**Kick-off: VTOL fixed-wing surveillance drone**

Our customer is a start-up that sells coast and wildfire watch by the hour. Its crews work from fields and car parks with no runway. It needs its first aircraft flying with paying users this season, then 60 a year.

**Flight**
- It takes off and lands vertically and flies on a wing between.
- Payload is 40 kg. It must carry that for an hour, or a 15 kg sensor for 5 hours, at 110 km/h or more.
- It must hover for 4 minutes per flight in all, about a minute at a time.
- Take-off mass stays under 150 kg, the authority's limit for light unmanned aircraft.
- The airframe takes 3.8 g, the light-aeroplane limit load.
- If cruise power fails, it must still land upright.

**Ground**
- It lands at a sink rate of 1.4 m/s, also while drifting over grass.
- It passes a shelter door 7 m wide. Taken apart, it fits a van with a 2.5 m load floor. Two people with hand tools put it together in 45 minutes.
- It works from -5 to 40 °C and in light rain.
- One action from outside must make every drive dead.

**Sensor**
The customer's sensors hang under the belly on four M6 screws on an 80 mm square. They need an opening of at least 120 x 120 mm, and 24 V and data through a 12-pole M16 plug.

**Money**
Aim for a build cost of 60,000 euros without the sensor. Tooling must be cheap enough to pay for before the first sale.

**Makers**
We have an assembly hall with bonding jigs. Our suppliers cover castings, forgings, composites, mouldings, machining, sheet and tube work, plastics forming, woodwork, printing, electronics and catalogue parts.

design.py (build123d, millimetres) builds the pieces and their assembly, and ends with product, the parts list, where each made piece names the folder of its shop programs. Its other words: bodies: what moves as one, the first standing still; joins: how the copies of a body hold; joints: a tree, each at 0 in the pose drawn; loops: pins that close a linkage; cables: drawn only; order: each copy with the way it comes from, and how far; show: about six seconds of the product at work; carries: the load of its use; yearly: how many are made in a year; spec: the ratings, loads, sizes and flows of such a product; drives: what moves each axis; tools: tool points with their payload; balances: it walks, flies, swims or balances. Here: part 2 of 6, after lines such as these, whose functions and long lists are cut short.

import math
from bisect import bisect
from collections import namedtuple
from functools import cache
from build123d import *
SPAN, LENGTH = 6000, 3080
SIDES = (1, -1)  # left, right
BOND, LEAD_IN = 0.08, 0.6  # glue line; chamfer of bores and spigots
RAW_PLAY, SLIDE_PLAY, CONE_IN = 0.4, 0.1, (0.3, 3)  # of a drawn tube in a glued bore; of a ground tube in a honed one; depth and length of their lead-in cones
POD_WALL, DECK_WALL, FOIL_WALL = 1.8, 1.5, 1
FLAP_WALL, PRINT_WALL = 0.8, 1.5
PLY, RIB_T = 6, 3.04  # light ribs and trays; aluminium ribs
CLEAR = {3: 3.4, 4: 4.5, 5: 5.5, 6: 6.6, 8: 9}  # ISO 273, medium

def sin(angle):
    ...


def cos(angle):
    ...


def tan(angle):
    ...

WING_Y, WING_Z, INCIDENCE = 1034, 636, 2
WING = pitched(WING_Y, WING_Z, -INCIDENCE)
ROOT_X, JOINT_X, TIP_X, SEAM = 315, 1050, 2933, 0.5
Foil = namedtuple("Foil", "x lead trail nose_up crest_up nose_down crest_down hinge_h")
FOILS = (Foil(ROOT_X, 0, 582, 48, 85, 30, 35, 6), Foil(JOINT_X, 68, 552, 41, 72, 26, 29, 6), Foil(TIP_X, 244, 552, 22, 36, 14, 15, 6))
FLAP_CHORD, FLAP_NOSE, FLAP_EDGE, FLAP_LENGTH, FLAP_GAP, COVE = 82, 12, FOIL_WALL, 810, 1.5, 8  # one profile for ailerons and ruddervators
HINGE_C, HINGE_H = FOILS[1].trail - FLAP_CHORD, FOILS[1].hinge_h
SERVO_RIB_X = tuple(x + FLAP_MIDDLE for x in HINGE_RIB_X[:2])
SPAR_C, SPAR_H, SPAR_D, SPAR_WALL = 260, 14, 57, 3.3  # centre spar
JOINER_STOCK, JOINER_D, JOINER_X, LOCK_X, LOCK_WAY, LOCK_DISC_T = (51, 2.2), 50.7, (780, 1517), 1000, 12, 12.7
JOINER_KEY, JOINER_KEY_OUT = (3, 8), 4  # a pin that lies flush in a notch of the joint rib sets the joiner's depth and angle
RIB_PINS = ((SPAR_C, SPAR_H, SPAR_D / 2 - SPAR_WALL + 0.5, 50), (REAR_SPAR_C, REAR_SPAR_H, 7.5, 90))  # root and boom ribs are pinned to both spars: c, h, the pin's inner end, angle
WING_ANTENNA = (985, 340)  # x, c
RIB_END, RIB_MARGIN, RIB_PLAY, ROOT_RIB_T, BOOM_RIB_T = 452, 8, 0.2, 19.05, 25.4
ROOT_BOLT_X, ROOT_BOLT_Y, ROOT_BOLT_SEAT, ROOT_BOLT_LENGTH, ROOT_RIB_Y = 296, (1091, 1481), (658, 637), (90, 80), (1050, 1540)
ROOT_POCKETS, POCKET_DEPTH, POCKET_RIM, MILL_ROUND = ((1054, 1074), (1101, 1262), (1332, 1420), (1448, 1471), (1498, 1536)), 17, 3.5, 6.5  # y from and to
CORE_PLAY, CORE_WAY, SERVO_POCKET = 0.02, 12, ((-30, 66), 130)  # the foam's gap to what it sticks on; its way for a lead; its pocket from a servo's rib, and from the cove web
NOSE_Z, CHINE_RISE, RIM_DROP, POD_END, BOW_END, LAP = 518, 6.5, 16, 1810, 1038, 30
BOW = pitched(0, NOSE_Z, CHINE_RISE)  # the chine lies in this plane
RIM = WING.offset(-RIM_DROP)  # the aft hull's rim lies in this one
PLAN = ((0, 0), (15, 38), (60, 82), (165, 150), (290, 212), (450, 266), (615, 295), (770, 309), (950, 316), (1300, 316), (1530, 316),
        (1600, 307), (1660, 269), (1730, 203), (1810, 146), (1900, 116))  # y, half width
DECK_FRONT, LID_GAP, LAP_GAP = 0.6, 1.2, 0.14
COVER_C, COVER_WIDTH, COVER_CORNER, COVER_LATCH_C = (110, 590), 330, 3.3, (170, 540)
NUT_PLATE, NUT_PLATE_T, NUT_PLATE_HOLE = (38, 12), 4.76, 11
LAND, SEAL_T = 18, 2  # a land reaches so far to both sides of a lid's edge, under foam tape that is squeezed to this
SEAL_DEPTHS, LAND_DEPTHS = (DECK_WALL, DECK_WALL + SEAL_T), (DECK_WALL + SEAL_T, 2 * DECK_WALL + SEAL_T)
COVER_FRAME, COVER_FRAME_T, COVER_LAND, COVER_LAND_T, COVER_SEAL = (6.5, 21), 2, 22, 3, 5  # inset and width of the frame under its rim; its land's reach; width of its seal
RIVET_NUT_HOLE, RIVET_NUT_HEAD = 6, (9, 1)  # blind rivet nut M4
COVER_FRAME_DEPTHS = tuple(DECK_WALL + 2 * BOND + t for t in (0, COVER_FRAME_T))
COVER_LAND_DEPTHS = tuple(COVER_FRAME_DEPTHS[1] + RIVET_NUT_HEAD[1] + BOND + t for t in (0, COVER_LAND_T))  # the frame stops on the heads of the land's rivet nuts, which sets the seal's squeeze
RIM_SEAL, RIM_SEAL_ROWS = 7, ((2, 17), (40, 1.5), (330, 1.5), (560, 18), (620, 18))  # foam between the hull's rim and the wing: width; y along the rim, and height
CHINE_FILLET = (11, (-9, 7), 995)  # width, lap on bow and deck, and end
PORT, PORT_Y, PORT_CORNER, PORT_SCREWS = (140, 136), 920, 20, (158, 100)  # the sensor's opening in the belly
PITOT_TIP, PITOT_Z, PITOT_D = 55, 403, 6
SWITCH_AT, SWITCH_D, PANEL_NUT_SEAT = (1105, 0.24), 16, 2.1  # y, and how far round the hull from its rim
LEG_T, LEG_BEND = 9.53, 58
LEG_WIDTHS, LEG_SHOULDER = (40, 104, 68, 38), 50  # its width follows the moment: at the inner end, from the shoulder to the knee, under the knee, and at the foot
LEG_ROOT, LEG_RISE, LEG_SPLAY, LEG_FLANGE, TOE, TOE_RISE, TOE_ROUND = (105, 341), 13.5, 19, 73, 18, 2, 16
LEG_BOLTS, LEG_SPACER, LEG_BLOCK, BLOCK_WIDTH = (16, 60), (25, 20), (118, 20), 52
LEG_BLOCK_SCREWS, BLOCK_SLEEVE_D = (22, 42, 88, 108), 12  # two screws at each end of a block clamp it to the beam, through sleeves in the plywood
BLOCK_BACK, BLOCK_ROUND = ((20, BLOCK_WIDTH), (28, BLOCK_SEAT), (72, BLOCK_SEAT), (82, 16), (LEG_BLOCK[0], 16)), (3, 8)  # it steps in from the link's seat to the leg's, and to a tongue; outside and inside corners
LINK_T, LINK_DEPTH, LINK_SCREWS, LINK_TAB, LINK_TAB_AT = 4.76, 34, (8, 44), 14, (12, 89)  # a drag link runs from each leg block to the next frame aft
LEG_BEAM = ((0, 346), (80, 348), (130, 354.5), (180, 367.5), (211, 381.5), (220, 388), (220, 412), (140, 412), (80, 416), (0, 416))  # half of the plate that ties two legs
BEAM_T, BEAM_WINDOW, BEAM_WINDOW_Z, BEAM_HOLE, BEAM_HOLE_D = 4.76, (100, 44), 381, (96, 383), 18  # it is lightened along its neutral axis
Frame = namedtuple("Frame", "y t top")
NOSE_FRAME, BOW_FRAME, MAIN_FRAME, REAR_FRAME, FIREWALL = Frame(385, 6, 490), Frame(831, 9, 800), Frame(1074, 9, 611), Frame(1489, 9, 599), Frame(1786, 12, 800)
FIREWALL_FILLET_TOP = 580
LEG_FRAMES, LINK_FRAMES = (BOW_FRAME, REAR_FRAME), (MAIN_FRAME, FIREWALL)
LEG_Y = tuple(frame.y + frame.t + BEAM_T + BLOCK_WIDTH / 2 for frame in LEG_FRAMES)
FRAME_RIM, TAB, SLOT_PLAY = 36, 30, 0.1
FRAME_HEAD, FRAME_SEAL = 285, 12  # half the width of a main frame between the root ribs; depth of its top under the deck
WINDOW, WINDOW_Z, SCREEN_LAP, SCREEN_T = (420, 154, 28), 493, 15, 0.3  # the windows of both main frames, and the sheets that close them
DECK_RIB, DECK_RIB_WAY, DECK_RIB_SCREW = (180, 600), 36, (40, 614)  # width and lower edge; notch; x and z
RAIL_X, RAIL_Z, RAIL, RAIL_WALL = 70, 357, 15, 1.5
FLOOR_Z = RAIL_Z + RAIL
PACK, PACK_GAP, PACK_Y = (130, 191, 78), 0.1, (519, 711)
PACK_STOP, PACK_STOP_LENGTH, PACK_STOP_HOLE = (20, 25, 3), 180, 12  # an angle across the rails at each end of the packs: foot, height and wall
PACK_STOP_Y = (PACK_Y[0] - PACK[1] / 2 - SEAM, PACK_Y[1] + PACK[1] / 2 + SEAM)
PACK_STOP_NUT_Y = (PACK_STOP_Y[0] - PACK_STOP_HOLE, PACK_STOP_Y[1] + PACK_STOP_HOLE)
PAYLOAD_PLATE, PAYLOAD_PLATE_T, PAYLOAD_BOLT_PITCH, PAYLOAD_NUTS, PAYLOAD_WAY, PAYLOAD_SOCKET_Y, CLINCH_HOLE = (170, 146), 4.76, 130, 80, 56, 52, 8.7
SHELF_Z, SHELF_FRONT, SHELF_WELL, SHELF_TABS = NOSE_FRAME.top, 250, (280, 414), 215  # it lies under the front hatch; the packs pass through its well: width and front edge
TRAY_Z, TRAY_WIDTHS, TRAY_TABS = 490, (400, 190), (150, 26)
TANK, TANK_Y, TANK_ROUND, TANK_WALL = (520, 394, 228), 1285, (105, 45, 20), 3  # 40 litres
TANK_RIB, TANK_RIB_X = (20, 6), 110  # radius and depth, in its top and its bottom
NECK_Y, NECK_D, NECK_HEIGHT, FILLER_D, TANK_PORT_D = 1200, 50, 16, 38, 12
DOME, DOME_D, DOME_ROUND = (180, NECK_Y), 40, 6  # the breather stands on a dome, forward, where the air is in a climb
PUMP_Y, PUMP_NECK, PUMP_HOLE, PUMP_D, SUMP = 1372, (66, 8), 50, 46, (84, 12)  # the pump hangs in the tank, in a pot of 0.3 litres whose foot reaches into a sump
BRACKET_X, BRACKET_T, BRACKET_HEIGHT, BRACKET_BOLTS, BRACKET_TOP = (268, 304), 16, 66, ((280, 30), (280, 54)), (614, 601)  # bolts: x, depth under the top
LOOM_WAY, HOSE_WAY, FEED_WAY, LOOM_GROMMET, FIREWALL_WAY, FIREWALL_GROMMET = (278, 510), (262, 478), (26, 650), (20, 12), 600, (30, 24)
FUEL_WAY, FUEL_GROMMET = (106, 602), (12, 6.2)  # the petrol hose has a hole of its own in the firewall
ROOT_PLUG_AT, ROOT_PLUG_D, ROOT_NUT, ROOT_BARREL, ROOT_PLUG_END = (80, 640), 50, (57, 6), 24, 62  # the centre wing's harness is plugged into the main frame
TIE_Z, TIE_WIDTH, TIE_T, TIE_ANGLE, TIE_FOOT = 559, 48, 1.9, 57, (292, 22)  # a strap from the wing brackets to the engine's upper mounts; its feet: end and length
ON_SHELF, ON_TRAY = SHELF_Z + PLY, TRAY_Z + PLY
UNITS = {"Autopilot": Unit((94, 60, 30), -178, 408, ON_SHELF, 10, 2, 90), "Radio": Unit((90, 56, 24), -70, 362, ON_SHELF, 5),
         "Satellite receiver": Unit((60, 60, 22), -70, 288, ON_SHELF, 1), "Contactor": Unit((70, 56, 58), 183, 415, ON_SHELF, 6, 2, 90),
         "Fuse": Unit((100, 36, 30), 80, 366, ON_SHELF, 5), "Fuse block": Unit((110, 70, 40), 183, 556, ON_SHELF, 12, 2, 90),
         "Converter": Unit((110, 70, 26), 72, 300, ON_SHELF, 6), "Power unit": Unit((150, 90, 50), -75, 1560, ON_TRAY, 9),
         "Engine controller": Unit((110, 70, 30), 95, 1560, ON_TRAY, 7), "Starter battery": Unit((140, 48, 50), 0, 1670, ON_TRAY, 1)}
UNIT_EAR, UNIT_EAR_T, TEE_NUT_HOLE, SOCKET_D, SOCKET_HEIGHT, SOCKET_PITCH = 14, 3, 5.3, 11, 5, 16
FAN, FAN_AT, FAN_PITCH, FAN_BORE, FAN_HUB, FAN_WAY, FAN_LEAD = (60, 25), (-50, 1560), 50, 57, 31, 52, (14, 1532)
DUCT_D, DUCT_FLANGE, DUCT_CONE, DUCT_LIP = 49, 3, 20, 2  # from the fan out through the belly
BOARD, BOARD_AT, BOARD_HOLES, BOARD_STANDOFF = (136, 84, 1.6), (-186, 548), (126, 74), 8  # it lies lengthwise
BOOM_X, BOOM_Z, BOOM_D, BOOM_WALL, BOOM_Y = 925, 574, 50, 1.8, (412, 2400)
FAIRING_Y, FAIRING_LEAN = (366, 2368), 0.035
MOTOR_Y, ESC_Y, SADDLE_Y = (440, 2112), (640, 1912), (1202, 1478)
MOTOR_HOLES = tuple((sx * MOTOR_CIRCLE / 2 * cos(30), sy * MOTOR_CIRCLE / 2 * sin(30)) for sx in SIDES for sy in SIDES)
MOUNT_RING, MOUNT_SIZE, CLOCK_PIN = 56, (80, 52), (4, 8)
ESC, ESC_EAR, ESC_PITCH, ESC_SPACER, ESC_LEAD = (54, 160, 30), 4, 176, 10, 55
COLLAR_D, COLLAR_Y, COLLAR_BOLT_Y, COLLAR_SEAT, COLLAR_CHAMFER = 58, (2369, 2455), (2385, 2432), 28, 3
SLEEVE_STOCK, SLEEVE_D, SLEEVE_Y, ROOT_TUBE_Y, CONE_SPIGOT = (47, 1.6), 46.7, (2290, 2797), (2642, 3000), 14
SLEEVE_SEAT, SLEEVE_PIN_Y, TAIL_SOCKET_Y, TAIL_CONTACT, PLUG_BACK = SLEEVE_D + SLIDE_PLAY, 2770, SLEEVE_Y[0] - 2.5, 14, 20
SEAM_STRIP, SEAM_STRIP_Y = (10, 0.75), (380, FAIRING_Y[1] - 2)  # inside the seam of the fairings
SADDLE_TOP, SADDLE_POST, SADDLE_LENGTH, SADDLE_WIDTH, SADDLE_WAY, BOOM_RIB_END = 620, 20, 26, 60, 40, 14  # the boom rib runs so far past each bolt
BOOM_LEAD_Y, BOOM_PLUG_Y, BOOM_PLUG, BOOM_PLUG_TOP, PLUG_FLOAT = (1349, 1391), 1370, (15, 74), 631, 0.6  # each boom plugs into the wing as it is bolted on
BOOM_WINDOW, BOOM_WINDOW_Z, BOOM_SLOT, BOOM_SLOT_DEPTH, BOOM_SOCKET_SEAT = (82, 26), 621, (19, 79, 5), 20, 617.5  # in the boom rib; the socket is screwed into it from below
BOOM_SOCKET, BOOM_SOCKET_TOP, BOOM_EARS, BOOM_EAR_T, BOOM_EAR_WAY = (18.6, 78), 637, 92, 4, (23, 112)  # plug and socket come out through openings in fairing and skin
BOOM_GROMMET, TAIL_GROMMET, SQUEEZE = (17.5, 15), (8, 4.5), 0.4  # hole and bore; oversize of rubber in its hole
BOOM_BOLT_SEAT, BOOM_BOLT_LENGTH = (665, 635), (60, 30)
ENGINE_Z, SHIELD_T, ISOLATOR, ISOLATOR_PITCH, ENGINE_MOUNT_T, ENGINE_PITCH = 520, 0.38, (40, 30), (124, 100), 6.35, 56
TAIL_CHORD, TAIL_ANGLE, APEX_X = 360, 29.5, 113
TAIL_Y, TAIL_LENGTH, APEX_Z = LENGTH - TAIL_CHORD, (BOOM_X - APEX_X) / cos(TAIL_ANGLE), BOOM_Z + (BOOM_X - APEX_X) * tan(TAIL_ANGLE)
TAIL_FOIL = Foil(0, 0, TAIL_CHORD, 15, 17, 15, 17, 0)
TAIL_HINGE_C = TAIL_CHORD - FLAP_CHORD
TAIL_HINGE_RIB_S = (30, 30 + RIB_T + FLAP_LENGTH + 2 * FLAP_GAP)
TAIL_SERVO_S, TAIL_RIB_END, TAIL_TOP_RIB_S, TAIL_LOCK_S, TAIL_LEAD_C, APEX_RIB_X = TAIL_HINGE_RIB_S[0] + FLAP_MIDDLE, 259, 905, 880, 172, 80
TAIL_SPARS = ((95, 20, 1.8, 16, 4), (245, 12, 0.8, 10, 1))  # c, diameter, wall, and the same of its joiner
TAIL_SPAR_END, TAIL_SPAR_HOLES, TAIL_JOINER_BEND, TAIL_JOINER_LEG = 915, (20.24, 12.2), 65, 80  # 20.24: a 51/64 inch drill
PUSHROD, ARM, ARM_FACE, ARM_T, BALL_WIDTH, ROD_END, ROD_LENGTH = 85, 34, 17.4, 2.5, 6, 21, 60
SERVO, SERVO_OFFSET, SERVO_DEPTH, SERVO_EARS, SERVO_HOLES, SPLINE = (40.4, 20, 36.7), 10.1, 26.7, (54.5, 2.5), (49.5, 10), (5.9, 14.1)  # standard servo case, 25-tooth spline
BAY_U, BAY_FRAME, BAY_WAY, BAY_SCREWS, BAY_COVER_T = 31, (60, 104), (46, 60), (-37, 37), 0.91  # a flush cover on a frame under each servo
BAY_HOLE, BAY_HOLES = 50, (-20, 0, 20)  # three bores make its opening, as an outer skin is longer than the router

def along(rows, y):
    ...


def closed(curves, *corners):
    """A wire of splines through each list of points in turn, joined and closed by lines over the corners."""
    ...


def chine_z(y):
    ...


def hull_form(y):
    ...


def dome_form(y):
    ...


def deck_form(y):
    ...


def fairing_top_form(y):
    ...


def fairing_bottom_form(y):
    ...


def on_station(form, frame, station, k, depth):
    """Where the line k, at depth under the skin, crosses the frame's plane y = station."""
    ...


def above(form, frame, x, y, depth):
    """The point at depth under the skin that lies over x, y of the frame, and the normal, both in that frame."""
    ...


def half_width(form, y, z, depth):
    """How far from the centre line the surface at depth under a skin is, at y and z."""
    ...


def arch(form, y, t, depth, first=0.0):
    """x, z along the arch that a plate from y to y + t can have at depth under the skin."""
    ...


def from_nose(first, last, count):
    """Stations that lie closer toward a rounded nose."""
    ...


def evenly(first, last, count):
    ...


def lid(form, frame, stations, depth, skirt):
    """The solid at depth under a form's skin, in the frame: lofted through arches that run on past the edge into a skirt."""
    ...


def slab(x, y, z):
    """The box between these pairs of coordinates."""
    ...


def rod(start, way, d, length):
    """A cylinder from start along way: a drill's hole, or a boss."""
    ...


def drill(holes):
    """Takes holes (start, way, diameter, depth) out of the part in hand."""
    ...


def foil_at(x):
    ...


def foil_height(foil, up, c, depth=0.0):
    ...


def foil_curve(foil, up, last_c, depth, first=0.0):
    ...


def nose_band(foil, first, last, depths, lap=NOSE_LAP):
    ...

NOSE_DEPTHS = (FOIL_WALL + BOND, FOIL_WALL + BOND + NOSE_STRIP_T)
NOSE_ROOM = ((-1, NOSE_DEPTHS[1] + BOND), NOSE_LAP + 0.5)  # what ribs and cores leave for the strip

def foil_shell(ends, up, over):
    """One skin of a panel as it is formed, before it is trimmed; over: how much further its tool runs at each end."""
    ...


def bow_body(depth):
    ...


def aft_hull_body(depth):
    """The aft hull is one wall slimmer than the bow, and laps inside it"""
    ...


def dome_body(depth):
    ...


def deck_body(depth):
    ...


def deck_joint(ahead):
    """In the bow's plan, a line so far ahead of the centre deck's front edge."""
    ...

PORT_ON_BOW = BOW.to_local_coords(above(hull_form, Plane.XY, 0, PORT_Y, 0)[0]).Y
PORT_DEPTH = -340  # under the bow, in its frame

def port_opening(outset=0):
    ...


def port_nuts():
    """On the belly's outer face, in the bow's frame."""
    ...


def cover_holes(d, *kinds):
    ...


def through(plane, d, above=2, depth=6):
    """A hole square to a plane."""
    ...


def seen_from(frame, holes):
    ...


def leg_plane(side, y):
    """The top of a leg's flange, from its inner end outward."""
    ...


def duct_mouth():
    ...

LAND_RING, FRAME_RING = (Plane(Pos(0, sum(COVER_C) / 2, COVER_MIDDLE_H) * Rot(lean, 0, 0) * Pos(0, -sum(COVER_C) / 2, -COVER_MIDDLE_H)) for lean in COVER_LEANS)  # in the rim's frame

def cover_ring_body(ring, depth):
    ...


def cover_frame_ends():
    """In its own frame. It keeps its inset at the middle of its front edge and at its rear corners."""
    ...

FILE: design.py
def cover_frame_window():
    """Behind it the frame lies on the rear frame's seal."""
    seal = (RIM.location * FRAME_RING.location).inverse() * Pos(above(deck_form, Plane.XY, 0, REAR_FRAME.y + REAR_FRAME.t / 2, DECK_WALL)[0])
    front, back = cover_frame_ends()[0] + COVER_FRAME[1], seal.position.Y - COVER_FRAME[1] / 2
    with BuildSketch() as window:
        with Locations((0, (front + back) / 2)):
            RectangleRounded(COVER_WIDTH - 2 * sum(COVER_FRAME), back - front, MILL_ROUND)
    return window.sketch


def cover_frame_holes():
    return seen_from(FRAME_RING, cover_holes(CLEAR[4], "lid", "rim"))


def make_cover_frame():
    """It is bonded under the cover's rim."""
    with BuildPart() as frame:
        add(cover_ring_body(FRAME_RING, COVER_FRAME_DEPTHS[0]))
        add(slab((COVER_FRAME[0] - COVER_WIDTH / 2, COVER_WIDTH / 2 - COVER_FRAME[0]), cover_frame_ends(), (0, 150)), mode=Mode.INTERSECT)
        add(cover_ring_body(FRAME_RING, COVER_FRAME_DEPTHS[1]), mode=Mode.SUBTRACT)
        extrude(cover_frame_window(), 150, dir=(0, 0, 1), mode=Mode.SUBTRACT)
        drill(cover_frame_holes())
    return frame.part


def make_deck_seal():
    """A T whose web fills the joint between the decks, and whose flanges lie under both."""
    def strip(first, last):
        return Solid.extrude(Face(closed([deck_joint(first), deck_joint(last)[::-1]])), (0, 0, 200))

    rebates = [strip(*edges) - dome_body(DECK_WALL) for edges in ((12, SEAL_T), (0, -9))]
    with BuildPart() as seal:
        add(dome_body(0))
        add(strip(10, -7), mode=Mode.INTERSECT)
        add(slab((5 - ROOT_X, ROOT_X - 5), (0, POD_END), (1, 150)), mode=Mode.INTERSECT)
        add([dome_body(SEAL_DEPTHS[1]), *rebates], mode=Mode.SUBTRACT)
    return seal.part


def make_rim_seal(side):
    """Foam on the aft hull's rim, as the wing and the centre deck squeeze it."""
    with BuildPart() as seal:
        with BuildSketch(Plane.YZ):
            Polygon((RIM_SEAL_ROWS[0][0], 0), (RIM_SEAL_ROWS[-1][0], 0), *RIM_SEAL_ROWS[::-1], align=None)
        extrude(amount=side * ROOT_X)
        add(aft_hull_body(-1), mode=Mode.INTERSECT)
        add(aft_hull_body(RIM_SEAL - 1), mode=Mode.SUBTRACT)
        add(deck_body(DECK_WALL), mode=Mode.INTERSECT)
    return seal.part


def make_chine_fillet():
    """It is laid in the corner between bow and fore deck, and laps both."""
    width, (low, high), end = CHINE_FILLET
    half = [BOW.to_local_coords(Vector(on_station(hull_form, BOW, y, 0, width))) for y in from_nose(width + 3, end + 10, 24)]
    half = [(p.X, p.Y, low - 1) for p in half]
    with BuildPart() as lap:
        add([body & slab((-400, 400), (-10, end), heights) for body, heights in ((bow_body(POD_WALL), (low, 0)), (dome_body(DECK_WALL), (0, high)))])
        extrude(Face(closed([[(-x, y, z) for x, y, z in half[::-1]] + half])), high - low + 2, dir=(0, 0, 1), mode=Mode.SUBTRACT)
    return lap.part


@cache
def belly_body(depth):
    return lid(hull_form, BOW, evenly(PORT_ON_BOW - 120 - depth, PORT_ON_BOW + 120 + depth, 10), depth, 75 + depth)


def belly_cover_holes():
    weep = above(hull_form, BOW, 0, PORT_ON_BOW - PORT[1] / 2 + 10, -5)[0]
    return [*(through(plane, CLEAR[4], 5, 8) for plane in port_nuts()), (weep, (0, 0, 1), CLEAR[4], 8)]


def make_belly_cover():
    """It closes the port while no sensor is carried."""
    with BuildPart() as cover:
        add(belly_body(-RIVET_NUT_HEAD[1] - DECK_WALL))
        add(slab(*((middle - size / 2 - LAND, middle + size / 2 + LAND) for middle, size in zip((0, PORT_ON_BOW), PORT)), (PORT_DEPTH, PORT_DEPTH + 100)), mode=Mode.INTERSECT)
        add(belly_body(-RIVET_NUT_HEAD[1]), mode=Mode.SUBTRACT)
        drill(belly_cover_holes())
    return cover.part


def make_belly_seal():
    """The heads of the rivet nuts set its squeeze."""
    with BuildPart() as seal:
        add(belly_body(-RIVET_NUT_HEAD[1]))
        extrude(port_opening(LAND), 100, dir=(0, 0, 1), mode=Mode.INTERSECT)
        add(belly_body(0), mode=Mode.SUBTRACT)
        extrude(port_opening(), 100, dir=(0, 0, 1), mode=Mode.SUBTRACT)
        drill([through(plane, RIVET_NUT_HEAD[0] + 0.5) for plane in port_nuts()])
    return seal.part


# ---------------------------------------------------------------- Skins of wing, booms and tail

def inner_ends(side):
    return lambda over: [(side * x, Foil(*(u + (v - u) * (x - ROOT_X) / (JOINT_X - ROOT_X) for u, v in zip(*FOILS[:2])))) for x in (ROOT_X - over, JOINT_X + over)]


def outer_ends(side):
    return lambda over: [(side * x, Foil(*(u + (v - u) * (x - JOINT_X) / (TIP_X - JOINT_X) for u, v in zip(*FOILS[1:])))) for x in (JOINT_X - over, TIP_X + over)]


def flat_ends(first, last):
    return lambda over: [(first - over, TAIL_FOIL), (last + over, TAIL_FOIL)]


def half_space(up, x, c):
    return slab(x, c, (up * BOND, up * 100))


def from_wing(side, x, y, z):
    return WING.to_local_coords(Vector(side * x, y, z))


def inner_skin_plan(side, up):
    with BuildSketch(Plane.XY.offset(-100)) as plan:
        Polygon(*((side * x, c) for x, c in ((ROOT_X, -10), (JOINT_X - SEAM, -10), (JOINT_X - SEAM, FOILS[1].trail), (ROOT_X, FOILS[0].trail))[::side]), align=None)
        if up < 0:
            with Locations((side * BOOM_X, from_wing(side, BOOM_X, BOOM_PLUG_Y, BOOM_SOCKET_SEAT - 8).Y)):
                RectangleRounded(*BOOM_EAR_WAY, 6, mode=Mode.SUBTRACT)
    return plan.sketch


def inner_skin_holes(side, up):
    plumb = Vector(0, -sin(INCIDENCE), cos(INCIDENCE))
    if up > 0:
        return [(from_wing(side, BOOM_X, y, z + 16), -plumb, 15, 14) for y, z in zip(SADDLE_Y, BOOM_BOLT_SEAT)]
    return [*((from_wing(side, BOOM_X, y, 604), plumb, SADDLE_WAY, 14) for y in SADDLE_Y),
            ((side * LOCK_X, SPAR_C, -24), (0, 0, 1), LOCK_WAY, 10), ((side * WING_ANTENNA[0], WING_ANTENNA[1], -20), (0, 0, 1), 6.4, 10)]


def make_inner_skin(side, up):
    with BuildPart() as skin:
        add(foil_shell(inner_ends(side), up, 10))
        add(half_space(up, (0, side * SPAN), (-20, 700)), mode=Mode.INTERSECT)
        extrude(inner_skin_plan(side, up), 200, dir=(0, 0, 1), mode=Mode.INTERSECT)
        drill(inner_skin_holes(side, up))
    return skin.part


def servo_bay(foil, x, hinge, up):
    """The outer face of the frame under a servo, with y aft and z into the panel"""
    ends = (hinge - PUSHROD - SERVO_OFFSET + end * BAY_FRAME[1] / 2 for end in (-1, 1))
    front, rear = (Vector(x, c, foil_height(foil, up, c, FOIL_WALL + BOND / 4)) for c in ends)
    return Plane((front + rear) / 2, (-up, 0, 0), Vector(-up, 0, 0).cross(rear - front))


def wing_bays(side):
    return [servo_bay(foil_at(x + RIB_T + BAY_U + BAY_FRAME[0] / 2), side * (x + RIB_T + BAY_U), HINGE_C, -1) for x in SERVO_RIB_X]


def bay_holes(bays, up=-1):
    return [(bay.from_local_coords((0, y, 0)) + Vector(0, 0, 5 * up), (0, 0, -up), BAY_HOLE, 10) for bay in bays for y in BAY_HOLES]


def make_outer_skin(side, up):
    with BuildPart() as skin:
        add(foil_shell(outer_ends(side), up, 10))
        add(half_space(up, (side * (JOINT_X + SEAM), side * (TIP_X - BOND)), (-20, HINGE_C - COVE)), mode=Mode.INTERSECT)
        if up < 0:
            drill(bay_holes(wing_bays(side)))
    return skin.part


NOSE_STRIPS = {"inner": (foil_at, ROOT_X + SEAM, JOINT_X - SEAM), "outer": (foil_at, JOINT_X + SEAM, TIP_X - SEAM),
               "tail": (lambda s: TAIL_FOIL, TAIL_HINGE_RIB_S[0] - 3, TAIL_LENGTH - 5), "apex": (lambda x: TAIL_FOIL, 5 - APEX_X, APEX_X - 5)}


@cache
def make_nose_strip(part, side=1):
    """It is creased hot and bonded on the ribs' noses, and both skins are bonded on it"""
    foil, first, last = NOSE_STRIPS[part]
    return nose_band(foil, side * first, side * last, NOSE_DEPTHS)


def nose_room(part):
    foil, first, last = NOSE_STRIPS[part]
    return nose_band(foil, first, last, *NOSE_ROOM)


BOOM = Plane.XY.offset(BOOM_Z)


@cache
def fairing_body(up, depth):
    stations = (*from_nose(FAIRING_Y[0] + 0.3 + depth, 520, 9)[:-1], *evenly(520, FAIRING_Y[1] + 32 + depth, 66))
    return lid(fairing_top_form if up > 0 else fairing_bottom_form, BOOM, stations, depth, -up * (16 + depth))


def esc_lead_y(y):
    """Where the supply leads rise into a controller: toward the wing."""
    return y + math.copysign(ESC_LEAD, WING_Y - y)


def fairing_holes(up):
    feet = [(x, y0 + y) for y0 in MOTOR_Y for x, y in MOTOR_HOLES]
    if up < 0:
        return [((x, y, -36), (0, 0, 1), 10, 24) for x, y in feet]  # for the key of the motor screws
    holes = [*((x, y, 10.4) for x, y in feet), *((0, y + side * ESC_PITCH / 2, 8.4) for y in ESC_Y for side in SIDES),
             *((0, esc_lead_y(y), 16) for y in ESC_Y), *((0, y, SADDLE_WAY) for y in SADDLE_Y), *((0, BOOM_PLUG_Y + y, 26) for y in evenly(-42, 42, 6))]
    return [((x, y, 36), (0, 0, -1), d, 14) for x, y, d in holes]


@cache
def make_fairing(up):
    with BuildPart() as fairing:
        add(fairing_body(up, 0))
        add(slab((-100, 100), (0, FAIRING_Y[1]), ((up - 1) * BOND, up * 100)), mode=Mode.INTERSECT)
        add(fairing_body(up, FOIL_WALL), mode=Mode.SUBTRACT)
        drill(fairing_holes(up))
    return fairing.part


@cache
def make_seam_strip():
    """It is bonded in the lower fairing, and takes the upper one over a lap"""
    (high, t), middle = SEAM_STRIP, []
    for y in (*from_nose(SEAM_STRIP_Y[0], 520, 8)[:-1], *evenly(520, SEAM_STRIP_Y[1], 66)):
        middle.append((min(half_width(form, y, BOOM_Z + up * high / 2, FOIL_WALL + BOND + t / 2) for form, up in ((fairing_top_form, 1), (fairing_bottom_form, -1))), y))
    with BuildPart() as strip:
        with BuildSketch():
            with BuildLine():
                Spline(*middle)
            trace(line_width=t)
        extrude(amount=high / 2, both=True)
    return strip.part


def mitre(end, way, lean):
    """In plan, the end of a tail skin at the corner of the apex; lean is 1 on the upper side, which is the longer."""
    curve = foil_curve(TAIL_FOIL, 1, TAIL_CHORD, FOIL_WALL / 2, 0.06)
    return [(end + way * (lean * p.imag * tan(TAIL_ANGLE / 2) - 1.5 * SEAM), p.real, -100) for p in curve]


def tail_skin_plan(upper):
    top = mitre(TAIL_LENGTH, 1, 1 if upper else -1)
    root = [(math.sqrt((BOOM_D / 2 + 0.4) ** 2 - p.imag ** 2), p.real, -100) for p in foil_curve(TAIL_FOIL, 1, TAIL_HINGE_C - COVE, FOIL_WALL, 0.06)]
    notch = TAIL_HINGE_RIB_S[1] + RIB_T + 1
    with BuildSketch() as plan:
        add(Face(closed([root[::-1], top], (notch, TAIL_CHORD, -100), (notch, TAIL_HINGE_C - COVE, -100))).moved(Pos(0, 0, 100)))
        fillet(plan.vertices().sort_by_distance((notch, TAIL_HINGE_C - COVE))[0], 3.5)
        Polygon(root[0][:2], (root[0][0], -5), (top[0][0], -5), top[0][:2], align=None)
    return plan.sketch


def tail_up(side, upper):
    """Which way a skin faces in its panel's frame."""
    return -side if upper else side


def tail_bay(side):
    return servo_bay(TAIL_FOIL, TAIL_SERVO_S + RIB_T + BAY_U, TAIL_HINGE_C, tail_up(side, False))


def tail_skin_holes(side):
    """In the under skin: the servo's opening, and the screw that locks the apex."""
    up = tail_up(side, False)
    return [*bay_holes([tail_bay(side)], up), ((TAIL_LOCK_S, TAIL_SPARS[0][0], up * 22), (0, 0, -up), 10, 12)]


def make_tail_skin(side, upper):
    up = tail_up(side, upper)
    with BuildPart() as skin:
        add(foil_shell(flat_ends(10, TAIL_LENGTH + 6), up, 10))
        add(half_space(up, (0, 1000), (-20, TAIL_CHORD + 2)), mode=Mode.INTERSECT)
        extrude(tail_skin_plan(upper), 50, both=True, mode=Mode.INTERSECT)
        if not upper:
            drill(tail_skin_holes(side))
    return skin.part


def apex_skin_plan(up):
    left, right = mitre(APEX_X, 1, up), mitre(-APEX_X, -1, up)
    return Face(closed([left, right[::-1]], (right[0][0], -5, -100), (left[0][0], -5, -100)))


def make_apex_skin(up):
    with BuildPart() as skin:
        add(foil_shell(flat_ends(-APEX_X - 6, APEX_X + 6), up, 10))
        add(half_space(up, (-200, 200), (-20, TAIL_CHORD + 2)), mode=Mode.INTERSECT)
        extrude(apex_skin_plan(up), 200, dir=(0, 0, 1), mode=Mode.INTERSECT)
    return skin.part


# ---------------------------------------------------------------- Inside the pod

LOW = (Align.CENTER, Align.CENTER, Align.MIN)


def tapped(start, way, d, depth, thread=None):
    return start, way, d, depth, {"tap": d, "tap_depth": thread or depth}


def bore(points, d):
    """Cuts round holes out of the sketch in hand."""
    with Locations(*points):
        Circle(d / 2, mode=Mode.SUBTRACT)


def both_sides(points):
    return [(side * x, y) for x, y in points for side in SIDES]


def corners(long, wide, x=0, y=0):
    return [(x + sx * long / 2, y + sy * wide / 2) for sx in SIDES for sy in SIDES]


def on_circle(d, count, first=0):
    return [(d / 2 * cos(first + 360 * k / count), d / 2 * sin(first + 360 * k / count)) for k in range(count)]


def band(face, low, high, half=400):
    """The part of a face between two heights."""
    return face & Face(Wire.make_polygon([(-half, low), (half, low), (half, high), (-half, high)]))

def hull_section(frame, depth=0):
    wall = POD_WALL + BOND if frame.y < BOW_END else 2 * POD_WALL + LAP_GAP + BOND
    return arch(hull_form, frame.y, frame.t, wall + depth, 0.004)


def leg_block_screws():
    plane = leg_plane(1, 0)
    return both_sides([tuple(plane.from_local_coords((at, 0, LEG_SPACER[1] + LEG_BLOCK[1] / 2)))[::2] for at in LEG_BLOCK_SCREWS])


def bracket_bolts(row):
    return both_sides([(x, BRACKET_TOP[row] - drop) for x, drop in BRACKET_BOLTS])


def rail_slots():
    with Locations(*both_sides([(RAIL_X, RAIL_Z + RAIL / 2)])):
        Rectangle(RAIL + 2 * SLOT_PLAY, RAIL + 2 * SLOT_PLAY, mode=Mode.SUBTRACT)


def tab_slots(frame, x, z):
    """A tab rests on the floor of its slot, which is as high as the laser needs."""
    with Locations(*both_sides([(x, z - SLOT_PLAY)])):
        Rectangle(TAB + 2 * SLOT_PLAY, 0.75 * frame.t, align=(Align.CENTER, Align.MIN), mode=Mode.SUBTRACT)


def link_slots(row):
    """The tab of a drag link bears on the ends of its slot, which is as wide as the laser needs."""
    x, _, z = leg_plane(1, 0).from_local_coords((-LINK_T / 2, 0, LEG_SPACER[1] + LINK_TAB_AT[row]))
    with Locations(*(Pos(side * x, z) * Rot(0, 0, side * LEG_RISE) for side in SIDES)):
        Rectangle(0.75 * LINK_FRAMES[row].t, LINK_TAB + 2 * SLOT_PLAY, mode=Mode.SUBTRACT)


@cache
def make_nose_frame():
    section = hull_section(NOSE_FRAME)
    outline, inner = (band(Face(closed([hull_section(NOSE_FRAME, depth)])), 0, NOSE_FRAME.top - depth) for depth in (0, 24))
    windows = [window for window in (band(inner, FLOOR_Z + 16, 800) - Rectangle(40, 2000, mode=Mode.PRIVATE)).faces()]
    with BuildPart() as frame:
        with BuildSketch():
            add(outline)
            add(windows, mode=Mode.SUBTRACT)
            rail_slots()
            bore([(0, PITOT_Z)], PITOT_D + 0.2)
            bore([section[len(section) // 2][:2]], 14)  # limber hole
        extrude(amount=NOSE_FRAME.t)
    return frame.part


@cache
def make_bow_frame():
    """Equipment passes from the front hatch through its middle window to the payload bay."""
    outline, inner = (Face(closed([hull_section(BOW_FRAME, depth), arch(dome_form, BOW_FRAME.y, BOW_FRAME.t, DECK_WALL + BOND + depth / 2, 0.02)[::-1]])) for depth in (0, FRAME_RIM))
    lower = band(inner, 412, SHELF_Z - 16)
    windows = [band(inner, 412, 800, SHELF_WELL[0] / 2), band(inner, ON_SHELF + 16, 800, 250), *(lower - band(inner, 0, 800, SHELF_WELL[0] / 2 + 24)).faces()]
    width, (low, high), _ = CHINE_FILLET
    y = BOW_FRAME.y + BOW_FRAME.t / 2
    with BuildPart() as frame:
        with BuildSketch():
            add(outline)
            add(windows, mode=Mode.SUBTRACT)
            with Locations(*both_sides([(along(PLAN, y)[0], chine_z(y) + (low + high) / 2)])):
                Rectangle(2 * width + 2, high - low + 2, mode=Mode.SUBTRACT)
            rail_slots()
            tab_slots(BOW_FRAME, SHELF_TABS, SHELF_Z)
            bore(leg_block_screws(), BLOCK_SLEEVE_D + RIB_PLAY)
        extrude(amount=BOW_FRAME.t)
    return frame.part


def under_deck(frame, depth, half=FRAME_HEAD):
    """The part of a main frame that stands between the root ribs, up to depth under the deck."""
    top = arch(deck_form, frame.y, frame.t, depth)
    return band(Face(closed([top], (top[-1][0], 500, 0), (top[0][0], 500, 0))), frame.top - 10, 800, half)


def bulkhead(frame, row):
    """The two main frames close the tank's bay up to the deck."""
    add([band(Face(closed([hull_section(frame)])), 0, frame.top), under_deck(frame, FRAME_SEAL)])
    rail_slots()
    bore(bracket_bolts(row), CLEAR[6])
    bore(both_sides([LOOM_WAY]), LOOM_GROMMET[0])


@cache
def make_main_frame():
    with BuildPart() as frame:
        with BuildSketch():
            bulkhead(MAIN_FRAME, 0)
            with Locations((0, WINDOW_Z)):
                RectangleRounded(*WINDOW, mode=Mode.SUBTRACT)
            link_slots(0)
            bore(both_sides([ROOT_PLUG_AT]), ROOT_PLUG_D + 0.5)
        extrude(amount=MAIN_FRAME.t)
    return frame.part


@cache
def make_rear_frame():
    wide, high, corner = WINDOW
    with BuildPart() as frame:
        with BuildSketch():
            bulkhead(REAR_FRAME, 1)
            with Locations(*((0, WINDOW_Z + up * (high / 2 - corner)) for up in SIDES)):
                SlotOverall(wide, 2 * corner, mode=Mode.SUBTRACT)
            tab_slots(REAR_FRAME, TRAY_TABS[0], TRAY_Z)
            bore(leg_block_screws(), BLOCK_SLEEVE_D + RIB_PLAY)
            bore(both_sides([HOSE_WAY, FEED_WAY]), LOOM_GROMMET[0])
        extrude(amount=REAR_FRAME.t)
    return frame.part


@cache
def make_fire_screen():
    wide, high, corner = WINDOW
    with BuildPart() as screen:
        with BuildSketch():
            RectangleRounded(wide + 2 * SCREEN_LAP, high + 2 * SCREEN_LAP, corner + SCREEN_LAP)
        extrude(amount=SCREEN_T)
    return screen.part


def make_frame_seal(frame):
    """Foam on a main frame's top, as the deck, the cover's land and its frame squeeze it."""
    faces = [under_deck(frame, DECK_WALL), under_deck(frame, FRAME_SEAL, FRAME_HEAD + 1)]
    if frame.y > WING_Y + COVER_C[0]:
        outer, inner = (under_deck(frame, 0, COVER_WIDTH / 2 + reach) for reach in (LAND, -COVER_LAND))
        faces += [*(outer - inner - under_deck(frame, COVER_LAND_DEPTHS[1])).faces(), *(inner - under_deck(frame, COVER_FRAME_DEPTHS[1])).faces()]
    with BuildPart() as seal:
        with BuildSketch():
            add(faces[0])
            add(faces[1:], mode=Mode.SUBTRACT)
        extrude(amount=frame.t)
    return seal.part


DECK_RIB_FRAME = Frame(FIREWALL.y - PLY - BOND, PLY, 0)


@cache
def make_deck_rib():
    """It is bonded under the end of the centre deck, and screwed to the firewall."""
    outline = band(Face(closed([arch(deck_form, DECK_RIB_FRAME.y, PLY, DECK_WALL + BOND)])), DECK_RIB[1], 800, DECK_RIB[0] / 2)
    with BuildPart() as rib:
        with BuildSketch():
            add(outline)
            bore([(0, FIREWALL_WAY)], DECK_RIB_WAY)
            bore(both_sides([DECK_RIB_SCREW]), TEE_NUT_HOLE)
        extrude(amount=PLY)
    return rib.part


def firewall_outline(frame, depth):
    return Face(closed([hull_section(frame, depth), arch(deck_form, frame.y, frame.t, DECK_WALL + 0.3 + depth, 0.07)[::-1]]))


def firewall_holes():
    bore(corners(*ISOLATOR_PITCH, 0, ENGINE_Z), CLEAR[8])
    bore([(0, FIREWALL_WAY)], FIREWALL_GROMMET[0])
    bore([FUEL_WAY], FUEL_GROMMET[0])
    bore(both_sides([DECK_RIB_SCREW]), CLEAR[4])


def deck_rib_screw_holes():
    return [((x, z, FIREWALL.t), (0, 0, -1), CLEAR[4], FIREWALL.t + 3) for x, z in both_sides([DECK_RIB_SCREW])]


@cache
def make_firewall():
    outline = firewall_outline(FIREWALL, 0)
    with BuildPart() as wall:
        with BuildSketch():
            add(outline)
            firewall_holes()
            tab_slots(FIREWALL, TRAY_TABS[1], TRAY_Z)
            link_slots(1)
        extrude(amount=FIREWALL.t)
    return wall.part


def make_firewall_fillet():
    """Filled resin in the wedge between the firewall's square edge and the tapering hull."""
    edge = Solid.extrude(firewall_outline(FIREWALL, 0), (0, 0, 2 * FIREWALL.t)).moved(across(FIREWALL))
    with BuildPart() as wedge:
        add(RIM.location * aft_hull_body(POD_WALL + CORE_PLAY))
        add(slab((-200, 200), (FIREWALL.y, FIREWALL.y + FIREWALL.t - 2), (300, FIREWALL_FILLET_TOP)), mode=Mode.INTERSECT)
        add(edge, mode=Mode.SUBTRACT)
    return wedge.part


@cache
def make_heat_shield():
    outline = firewall_outline(Frame(FIREWALL.y + FIREWALL.t, SHIELD_T, 0), 3)
    with BuildPart() as shield:
        with BuildSketch():
            add(outline)
            firewall_holes()
        extrude(amount=SHIELD_T)
    return shield.part


RAIL_Y = (NOSE_FRAME.y, REAR_FRAME.y + REAR_FRAME.t)


def rail_holes():
    return [((0, y - RAIL_Y[0], RAIL / 2), (0, 0, -1), RIVET_NUT_HOLE, 5) for y in (*PACK_STOP_NUT_Y, *(PORT_Y + side * PAYLOAD_BOLT_PITCH / 2 for side in SIDES))]


@cache
def make_rail():
    with BuildPart() as rail:
        with BuildSketch(Plane.XZ):
            Rectangle(RAIL, RAIL)
            Rectangle(RAIL - 2 * RAIL_WALL, RAIL - 2 * RAIL_WALL, mode=Mode.SUBTRACT)
        extrude(amount=RAIL_Y[0] - RAIL_Y[1])
        drill(rail_holes())
    return rail.part


def pack_stop_holes():
    return [((side * RAIL_X, PACK_STOP_HOLE, PACK_STOP[2]), (0, 0, -1), CLEAR[4], PACK_STOP[2] + 3) for side in SIDES]


@cache
def make_pack_stop():
    """y from the packs along its foot."""
    foot, high, wall = PACK_STOP
    with BuildPart() as stop:
        with BuildSketch(Plane.YZ):
            Polygon((0, 0), (foot, 0), (foot, wall), (wall, wall), (wall, high), (0, high), align=None)
        extrude(amount=PACK_STOP_LENGTH / 2, both=True)
        drill(pack_stop_holes())
    return stop.part


BATTERY_TRAY_Y = (PACK_STOP_Y[0] + SLOT_PLAY, PACK_STOP_Y[1] - SLOT_PLAY)


@cache
def make_battery_tray():
    with BuildPart() as tray:
        with BuildSketch():
            with Locations((0, sum(BATTERY_TRAY_Y) / 2)):
                RectangleRounded(2 * PACK[0] + PACK_GAP, BATTERY_TRAY_Y[1] - BATTERY_TRAY_Y[0], 10)
            with Locations(*((0, y) for y in PACK_Y)):
                RectangleRounded(2 * RAIL_X - RAIL - 16, 160, 20, mode=Mode.SUBTRACT)
        extrude(amount=PLY)
    return tray.part


@cache
def make_payload_plate():
    """A sensor's mount is screwed to its four nuts from below, through the port."""
    with BuildPart() as plate:
        with BuildSketch():
            RectangleRounded(*PAYLOAD_PLATE, 10)
            bore(corners(2 * RAIL_X, PAYLOAD_BOLT_PITCH), CLEAR[4])
            bore([(0, 0)], PAYLOAD_WAY)
            bore([(0, PAYLOAD_SOCKET_Y)], SWITCH_D + 0.3)
        extrude(amount=PAYLOAD_PLATE_T)
        drill(payload_plate_holes())
    return plate.part


def payload_plate_holes():
    return [((x, y, PAYLOAD_PLATE_T), (0, 0, -1), CLINCH_HOLE, PAYLOAD_PLATE_T + 4) for x, y in corners(PAYLOAD_NUTS, PAYLOAD_NUTS)]


def unit_at(name):
    unit = UNITS[name]
    return Pos(unit.x, unit.y, unit.z) * Rot(0, 0, unit.turn)


def unit_ears(unit):
    return [(side * (unit.size[0] + UNIT_EAR) / 2, 0) for side in SIDES]


def units_in(aft):
    """The units on the aft tray, or those on the shelf."""
    return [name for name, unit in UNITS.items() if (unit.y > REAR_FRAME.y) == aft]


def unit_feet(names):
    return [tuple((unit_at(name) * Pos(*ear)).position)[:2] for name in names for ear in unit_ears(UNITS[name])]


def tabs(frame, x):
    with Locations(*both_sides([(x, frame.y + frame.t / 2)])):
        Rectangle(TAB, frame.t)


BOARD_POSTS, PITOT_HOSE_Y = corners(*BOARD_HOLES[::-1], *BOARD_AT), NOSE_FRAME.y + NOSE_FRAME.t + 14


def shelf_holes():
    return [((x, y, PLY), (0, 0, -1), CLEAR[3], PLY + 2) for x, y in BOARD_POSTS]


@cache
def make_shelf():
    """It lies on the nose frame, and its edges are bonded to the bow."""
    edge = [(half_width(hull_form, y, SHELF_Z, POD_WALL + BOND), y, 0) for y in evenly(SHELF_FRONT, BOW_FRAME.y, 16)]
    with BuildPart() as shelf:
        with BuildSketch():
            add(Face(closed([edge, [(-x, y, z) for x, y, z in edge[::-1]]])))
            tabs(BOW_FRAME, SHELF_TABS)
            with Locations((0, BOW_FRAME.y)):
                RectangleRounded(SHELF_WELL[0], 2 * (BOW_FRAME.y - SHELF_WELL[1]), 10, mode=Mode.SUBTRACT)
            with Locations(*both_sides([(SHELF_TABS - 6, BOW_FRAME.y - 100)])):
                RectangleRounded(86, 140, 30, mode=Mode.SUBTRACT)
            bore([(0, PITOT_HOSE_Y)], 8)
            bore(unit_feet(units_in(False)), TEE_NUT_HOLE)
        extrude(amount=PLY)
        drill(shelf_holes())
    return shelf.part


FAN_SCREWS, FAN_Z = corners(FAN_PITCH, FAN_PITCH, *FAN_AT), TRAY_Z - FAN[1]


@cache
def make_duct():
    """It hangs under the fan, and its lip stands just outside the belly."""
    mouth, top = duct_mouth(), Vector(*FAN_AT, FAN_Z)
    end, neck = mouth.origin.Z - FAN_Z - 10, -DUCT_FLANGE - DUCT_CONE
    outside, inside = (turned([(0, 0), (FAN_BORE / 2 + wall, 0), (FAN_BORE / 2 + wall, -DUCT_FLANGE), (DUCT_D / 2 - PRINT_WALL + wall, neck), (DUCT_D / 2 - PRINT_WALL + wall, end), (0, end)])
                       for wall in (PRINT_WALL, 0))
    with BuildPart() as duct:
        with BuildSketch():
            RectangleRounded(FAN[0] + 2, FAN[0] + 2, 5)
            bore(corners(FAN_PITCH, FAN_PITCH), CLEAR[4])
        extrude(amount=-DUCT_FLANGE)
        add(outside)
        add(inside, mode=Mode.SUBTRACT)
        split(bisect_by=Plane(mouth.origin - top + mouth.z_dir * DUCT_LIP, z_dir=mouth.z_dir), keep=Keep.BOTTOM)
    return duct.part


@cache
def make_aft_tray():
    front, back = REAR_FRAME.y + REAR_FRAME.t, FIREWALL.y
    with BuildPart() as aft:
        with BuildSketch():
            Polygon((-TRAY_WIDTHS[0] / 2, front), (TRAY_WIDTHS[0] / 2, front), (TRAY_WIDTHS[1] / 2, back), (-TRAY_WIDTHS[1] / 2, back), align=None)
            for frame, x in zip((REAR_FRAME, FIREWALL), TRAY_TABS):
                tabs(frame, x)
            bore([*unit_feet(units_in(True)), *FAN_SCREWS, FAN_LEAD], TEE_NUT_HOLE)
            bore([FAN_AT], FAN_WAY)
            with Locations((0, FIREWALL.y - 55)):
                SlotOverall(150, 56, mode=Mode.SUBTRACT)
        extrude(amount=PLY)
    return aft.part


@cache
def make_distribution_board():
    with BuildPart() as board:
        with BuildSketch():
            RectangleRounded(*BOARD[:2], 3)
            bore(corners(*BOARD_HOLES), 3.2)
        extrude(amount=BOARD[2])
    return board.part


def nut_plate_holes():
    return [tapped((side * NUT_PLATE_HOLE, 0, NUT_PLATE_T), (0, 0, -1), 4, NUT_PLATE_T + 4, NUT_PLATE_T + 2) for side in SIDES]


@cache
def make_nut_plate():
    with BuildPart() as plate:
        with BuildSketch():
            RectangleRounded(*NUT_PLATE, 1)
        extrude(amount=NUT_PLATE_T)
        drill(nut_plate_holes())
    return plate.part


def bracket_holes():
    return [tapped((ROOT_BOLT_X, 0, BRACKET_T / 2), (0, -1, 0), 8, 23, 19)]


def bracket_outline():
    """x as in the aircraft, y up from its top. Its outer side falls in with the hull."""
    inner, outer = BRACKET_X
    with BuildSketch() as outline:
        Polygon((inner, 0), (inner, -BRACKET_HEIGHT), (outer - 12, -BRACKET_HEIGHT), (outer, -26), (outer, 0), align=None)
        fillet(outline.vertices(), 3)
        bore([(x, -drop) for x, drop in BRACKET_BOLTS], CLEAR[6])
    return outline.sketch


@cache
def make_wing_bracket():
    with BuildPart() as bracket:
        extrude(bracket_outline(), BRACKET_T)
        drill(bracket_holes())
    return bracket.part


def leg_block_holes():
    """The inner screws' holes are blind, and those in the tongue go through."""
    high = LEG_BLOCK[1]
    return [*(tapped((at, 0, high / 2), (0, 1, 0), 8, depth, depth - 2.5) for at, depth in zip(LEG_BLOCK_SCREWS, (19.5, 19.5, 21, 21))),
            *(tapped((at, BLOCK_WIDTH / 2, high), (0, 0, -1), 8, high + 5, high + 3) for at in LEG_BOLTS),
            *(tapped((0, at, high / 2), (1, 0, 0), 6, 15, 13) for at in LINK_SCREWS)]


def leg_block_outline():
    """x outward along the leg's flange, y aft from the beam. Turned upside down, one block serves the other side."""
    with BuildSketch() as outline:
        Polygon((0, 0), (LEG_BLOCK[0], 0), *BLOCK_BACK[::-1], (0, BLOCK_WIDTH), align=None)
        for radius, points in zip(BLOCK_ROUND, (BLOCK_BACK[::2], BLOCK_BACK[1::2])):
            fillet([outline.vertices().sort_by_distance(point)[0] for point in points], radius)
    return outline.sketch


@cache
def make_leg_block():
    with BuildPart() as block:
        extrude(leg_block_outline(), LEG_BLOCK[1])
        drill(leg_block_holes())
    return block.part


def leg_beam_holes():
    return [((x, z, BEAM_T), (0, 0, -1), 8.2, BEAM_T + 4) for x, z in leg_block_screws()]


@cache
def make_leg_beam():
    with BuildPart() as beam:
        with BuildSketch() as outline:
            Polygon(*LEG_BEAM, align=None)
            mirror(about=Plane.YZ)
            fillet(outline.vertices(), 4)
            rail_slots()
            with Locations((0, BEAM_WINDOW_Z)):
                SlotOverall(*BEAM_WINDOW, mode=Mode.SUBTRACT)
            bore(both_sides([BEAM_HOLE]), BEAM_HOLE_D)
        extrude(amount=BEAM_T)
        drill(leg_beam_holes())
    return beam.part


def link_holes():
    return [((at, LEG_BLOCK[1] / 2, LINK_T), (0, 0, -1), 6.2, LINK_T + 3) for at in LINK_SCREWS]


@cache
def make_drag_link(row):
    """x aft from the front of a leg block, y up from its underside. The rear links are the engine's lower struts too."""
    frame, middle = LINK_FRAMES[row], LINK_TAB_AT[row]
    end, tab, shoulder = frame.y - LEG_Y[row] + BLOCK_WIDTH / 2, LINK_TAB / 2, LINK_TAB / 2 + 3
    with BuildPart() as link:
        with BuildSketch():
            Polygon((1, 0), (BLOCK_WIDTH, 0), (end, middle - shoulder), (end, middle + shoulder), (LINK_SCREWS[1] - 8, LINK_DEPTH), (1, LEG_BLOCK[1]), align=None)
            with Locations((end, middle)):
                Rectangle(frame.t - SEAM, 2 * tab, align=(Align.MIN, Align.CENTER))
        extrude(amount=LINK_T)
        drill(link_holes())
    return link.part


def tie_bends():
    """Foot, flank, the flat on the firewall, flank and foot, and the bends between them."""
    (end, foot), r = TIE_FOOT, 1.5 * TIE_T
    flank = (FIREWALL.y - REAR_FRAME.y - REAR_FRAME.t - TIE_T - 2 * r * (1 - cos(TIE_ANGLE))) / sin(TIE_ANGLE)
    flat = 2 * (end - foot - flank * cos(TIE_ANGLE) - 2 * r * sin(TIE_ANGLE))
    return (foot, flank, flat, flank, foot), (TIE_ANGLE, -TIE_ANGLE, -TIE_ANGLE, TIE_ANGLE)


def tie_holes():
    """Along the strap from its left end, down from its middle, and size: in the feet, and in the flat."""
    return ([(TIE_FOOT[0] - x, TIE_Z - z, CLEAR[6]) for x, z in bracket_bolts(1)],
            [(TIE_FOOT[0] - side * ISOLATOR_PITCH[0] / 2, TIE_Z - ENGINE_Z - ISOLATOR_PITCH[1] / 2, CLEAR[8]) for side in SIDES])


@cache
def make_engine_tie():
    profile = bent_strip(*tie_bends(), TIE_T, TIE_T)
    with BuildPart() as tie:
        with BuildSketch(Plane.XZ):
            add(profile)
        extrude(amount=TIE_WIDTH / 2, both=True)
        drill([((x, -y, z - 1), (0, 0, 1), d, TIE_T + 2) for holes, z in zip(tie_holes(), (0, FIREWALL.y - REAR_FRAME.y - REAR_FRAME.t - TIE_T)) for x, y, d in holes])
    return tie.part


def leg_bends():
    """Straight lengths, and the bends between them; the heel touches the floor."""
    knee = LEG_ROOT[1] + LEG_FLANGE * sin(LEG_RISE) - (LEG_BEND + LEG_T) * cos(LEG_RISE)
    blade = (knee + (2 * LEG_BEND + LEG_T) * sin(LEG_SPLAY) - LEG_BEND - LEG_T) / cos(LEG_SPLAY)
    return (LEG_FLANGE, blade, TOE), (LEG_SPLAY - 90 - LEG_RISE, 90 - LEG_SPLAY + TOE_RISE)


def strip_line(lengths, angles, t, radius):
    """The middle of a strip that starts along x, t thick above y = 0; radius is that inside the bends."""
    with BuildLine(mode=Mode.PRIVATE):
        runs = [Line((0, t / 2), (lengths[0], t / 2))]
        for angle, length in zip(angles, lengths[1:]):
            arc = JernArc(runs[-1] @ 1, runs[-1] % 1, radius + t / 2, angle)
            runs += [arc, Line(arc @ 1, arc @ 1 + (arc % 1) * length)]
    return runs


def traced(runs, t):
    with BuildSketch() as side:
        with BuildLine():
            add(runs)
        trace(line_width=t)
    return side.sketch


def bent_strip(lengths, angles, t, radius):
    """Its side view."""
    return traced(strip_line(lengths, angles, t, radius), t)


def leg_bolt_holes():
    return [((at, 0, LEG_T), (0, 0, -1), CLEAR[8], LEG_T + 3.5) for at in LEG_BOLTS]


def taper(run, first, last, widths):
    """The room between a leg's edges, over that share of one run of its middle line."""
    def section(k):
        at, half = first + (last - first) * k, (widths[0] + (widths[1] - widths[0]) * k) / 2
        low, high = ((run @ at) + (run % at).cross(Vector(0, 0, up * LEG_T)) for up in SIDES)
        return Wire.make_polygon([(low.X, -half, low.Y), (low.X, half, low.Y), (high.X, half, high.Y), (high.X, -half, high.Y)])

    straight = run.geom_type == GeomType.LINE
    return Solid.make_loft([section(k) for k in evenly(0, 1, 1 if straight else 8)], ruled=straight)


@cache
def make_leg():
    (inner, shoulder, narrow, foot), share = LEG_WIDTHS, LEG_SHOULDER / LEG_FLANGE
    flange, knee, blade, *toe = (run.edge() for run in strip_line(*leg_bends(), LEG_T, LEG_BEND))
    edges = taper(flange, 0, share, (inner, shoulder)) + [taper(flange, share, 1, (shoulder, shoulder)), taper(knee, 0, 1, (shoulder, narrow)), taper(blade, 0, 1, (narrow, foot))]
    spring, heel = traced([flange, knee, blade], LEG_T), traced(toe, LEG_T)
    with BuildPart() as leg:
        with BuildSketch(Plane.XZ):
            add(spring)
        extrude(amount=shoulder, both=True)
        add(edges, mode=Mode.INTERSECT)
        with BuildSketch(Plane.XZ):
            add(heel)
        extrude(amount=foot / 2, both=True)
        fillet(leg.edges().filter_by(GeomType.LINE).filter_by(lambda edge: abs(edge.length - LEG_T) < 0.01).sort_by(Axis.X)[-2:], TOE_ROUND)
        drill(leg_bolt_holes())
    return leg.part


def tank_section(depth):
    with BuildSketch() as section:
        with Locations((0, TANK[2] / 2)):
            Rectangle(TANK[0] - 2 * depth, TANK[2] - 2 * depth)
        fillet(section.vertices().group_by(Axis.Y)[0], TANK_ROUND[0] - depth)
        fillet(section.vertices().group_by(Axis.Y)[-1], TANK_ROUND[1] - depth)
    return section.sketch


def tank_body(depth):
    section = tank_section(depth)
    with BuildPart() as body:
        with BuildSketch(Plane.XZ):
            add(section)
        extrude(amount=TANK[1] / 2 - depth, both=True)
        fillet([edge for end in body.faces().filter_by(Axis.Y) for edge in end.edges()], TANK_ROUND[2] - depth)
        necks = (((0, NECK_Y), NECK_D, NECK_HEIGHT), (DOME, DOME_D, NECK_HEIGHT), ((0, PUMP_Y), *PUMP_NECK))
        add([rod((x, y - TANK_Y, TANK[2] - 10), (0, 0, 1), d - 2 * depth, high + 10 - depth) for (x, y), d, high in necks])
        add(rod((0, PUMP_Y - TANK_Y, 10), (0, 0, -1), SUMP[0] - 2 * depth, SUMP[1] + 10 - depth))
        fillet([edge for face in body.faces().filter_by(Axis.Z) for wire in face.inner_wires() for edge in wire.edges()], 2 + depth)
        fillet([*body.faces().filter_by(Axis.Z).group_by(Axis.Z)[-1].sort_by(Axis.X)[-1].edges(), *body.faces().sort_by(Axis.Z)[0].edges()], DOME_ROUND - depth)
        r, deep = TANK_RIB
        drill([((side * TANK_RIB_X, -TANK[1], top * TANK[2] + (2 * top - 1) * (r - deep)), (0, 1, 0), 2 * (r + depth), 2 * TANK[1]) for side in SIDES for top in (0, 1)])
    return body.part


def tank_holes():
    ports = (((0, NECK_Y), NECK_HEIGHT, FILLER_D, 16), (DOME, NECK_HEIGHT, TANK_PORT_D, 9), ((0, PUMP_Y), PUMP_NECK[1], PUMP_HOLE, 20))
    return [((x, y - TANK_Y, TANK[2] + z), (0, 0, -1), d, depth) for (x, y), z, d, depth in ports]


@cache
def make_tank():
    with BuildPart() as tank:
        add(tank_body(0))
        add(tank_body(TANK_WALL), mode=Mode.SUBTRACT)
        drill(tank_holes())
    return tank.part


# ---------------------------------------------------------------- Inside the wing

def tube(d, wall, first, last, holes=()):
    """A tube along z."""
    with BuildPart() as part:
        with BuildSketch(Plane.XY.offset(first)):
            Circle(d / 2)
            Circle(d / 2 - wall, mode=Mode.SUBTRACT)
        extrude(amount=last - first)
        if holes:
            drill(holes)
    return part.part


def pin_hole(y, start, angle=0, d=CLOCK_PIN[0] + 0.1):
    return (start * cos(angle), start * sin(angle), y), (-cos(angle), -sin(angle), 0), d, 10


def spar_pin_holes(row, d):
    """In a spar, where its root and boom ribs stand."""
    return [pin_hole(side * x, d / 2, RIB_PINS[row][3]) for side in SIDES for x in (ROOT_BOLT_X, BOOM_X)]


def lock_holes():
    """They are a size larger than the screw, which has a washer."""
    return [((0, -SPAR_D / 2, side * LOCK_X), (0, 1, 0), CLEAR[6], 8) for side in SIDES]


JOINER_KEY_X = JOINT_X + SEAM + RIB_T / 2


def joiner_holes():
    """For the lock screw, for the pin of the lock disc, and for the key on either side."""
    r, lock = JOINER_D / 2, LOCK_X - JOINER_X[0]
    return [((0, -r, lock), (0, 1, 0), CLEAR[5], 8), pin_hole(lock, r), *(pin_hole(JOINER_KEY_X - JOINER_X[0], r, angle, JOINER_KEY[0] + 0.1) for angle in (0, 180))]


LOCK_DISC_D = JOINER_STOCK[0] - 2 * JOINER_STOCK[1] - RAW_PLAY


def lock_disc_holes():
    return [tapped((0, -LOCK_DISC_D / 2, LOCK_DISC_T / 2), (0, 1, 0), 5, 17, 14), pin_hole(LOCK_DISC_T / 2, JOINER_D / 2)]


@cache
def make_lock_disc():
    """It is pinned and bonded in the joiner, and gives the lock screw its thread."""
    with BuildPart() as disc:
        Cylinder(LOCK_DISC_D / 2, LOCK_DISC_T, align=LOW)
        drill(lock_disc_holes())
    return disc.part


ESC_WAY_Y, SOCKET_PIN_Y = tuple(esc_lead_y(y) for y in ESC_Y), TAIL_SOCKET_Y - PLUG_BACK / 2
ESC_NUT_Y, BOOM_EAR_Y = [y + end * ESC_PITCH / 2 for y in ESC_Y for end in SIDES], [BOOM_PLUG_Y + end * BOOM_EARS / 2 for end in SIDES]


def boom_holes():
    """In a tube that lies along the aircraft's y: its own y points down."""
    top, down = -BOOM_D / 2, (0, 1, 0)
    return [*(pin_hole(y, BOOM_D / 2) for y in (*MOTOR_Y, *SADDLE_Y, SOCKET_PIN_Y)), *(((0, top, y), down, RIVET_NUT_HOLE, 8) for y in (*ESC_NUT_Y, *BOOM_EAR_Y)),
            *(((0, top, y), down, BOOM_GROMMET[0], 12) for y in BOOM_LEAD_Y + ESC_WAY_Y), *collar_bolt_holes(BOOM_D, 1)]

def collar_bolt_holes(d, count=2):
    return [((d / 2, 0, y), (-1, 0, 0), 6.2, d + 3) for y in COLLAR_BOLT_Y[:count]]


def sleeve_holes():
    """A pin sets its depth and angle in the root tube; it has a hole for either side."""
    return [*collar_bolt_holes(SLEEVE_D), *(pin_hole(SLEEVE_PIN_Y, SLEEVE_D / 2, angle) for angle in (-TAIL_ANGLE, 180 + TAIL_ANGLE))]


def root_tube_holes():
    ways = [*((spar[0], d) for spar, d in zip(TAIL_SPARS, TAIL_SPAR_HOLES)), (TAIL_LEAD_C, TAIL_GROMMET[0])]
    return [*(((BOOM_D / 2, 0, TAIL_Y + c), (-1, 0, 0), d, 14) for c, d in ways), pin_hole(SLEEVE_PIN_Y, BOOM_D / 2)]
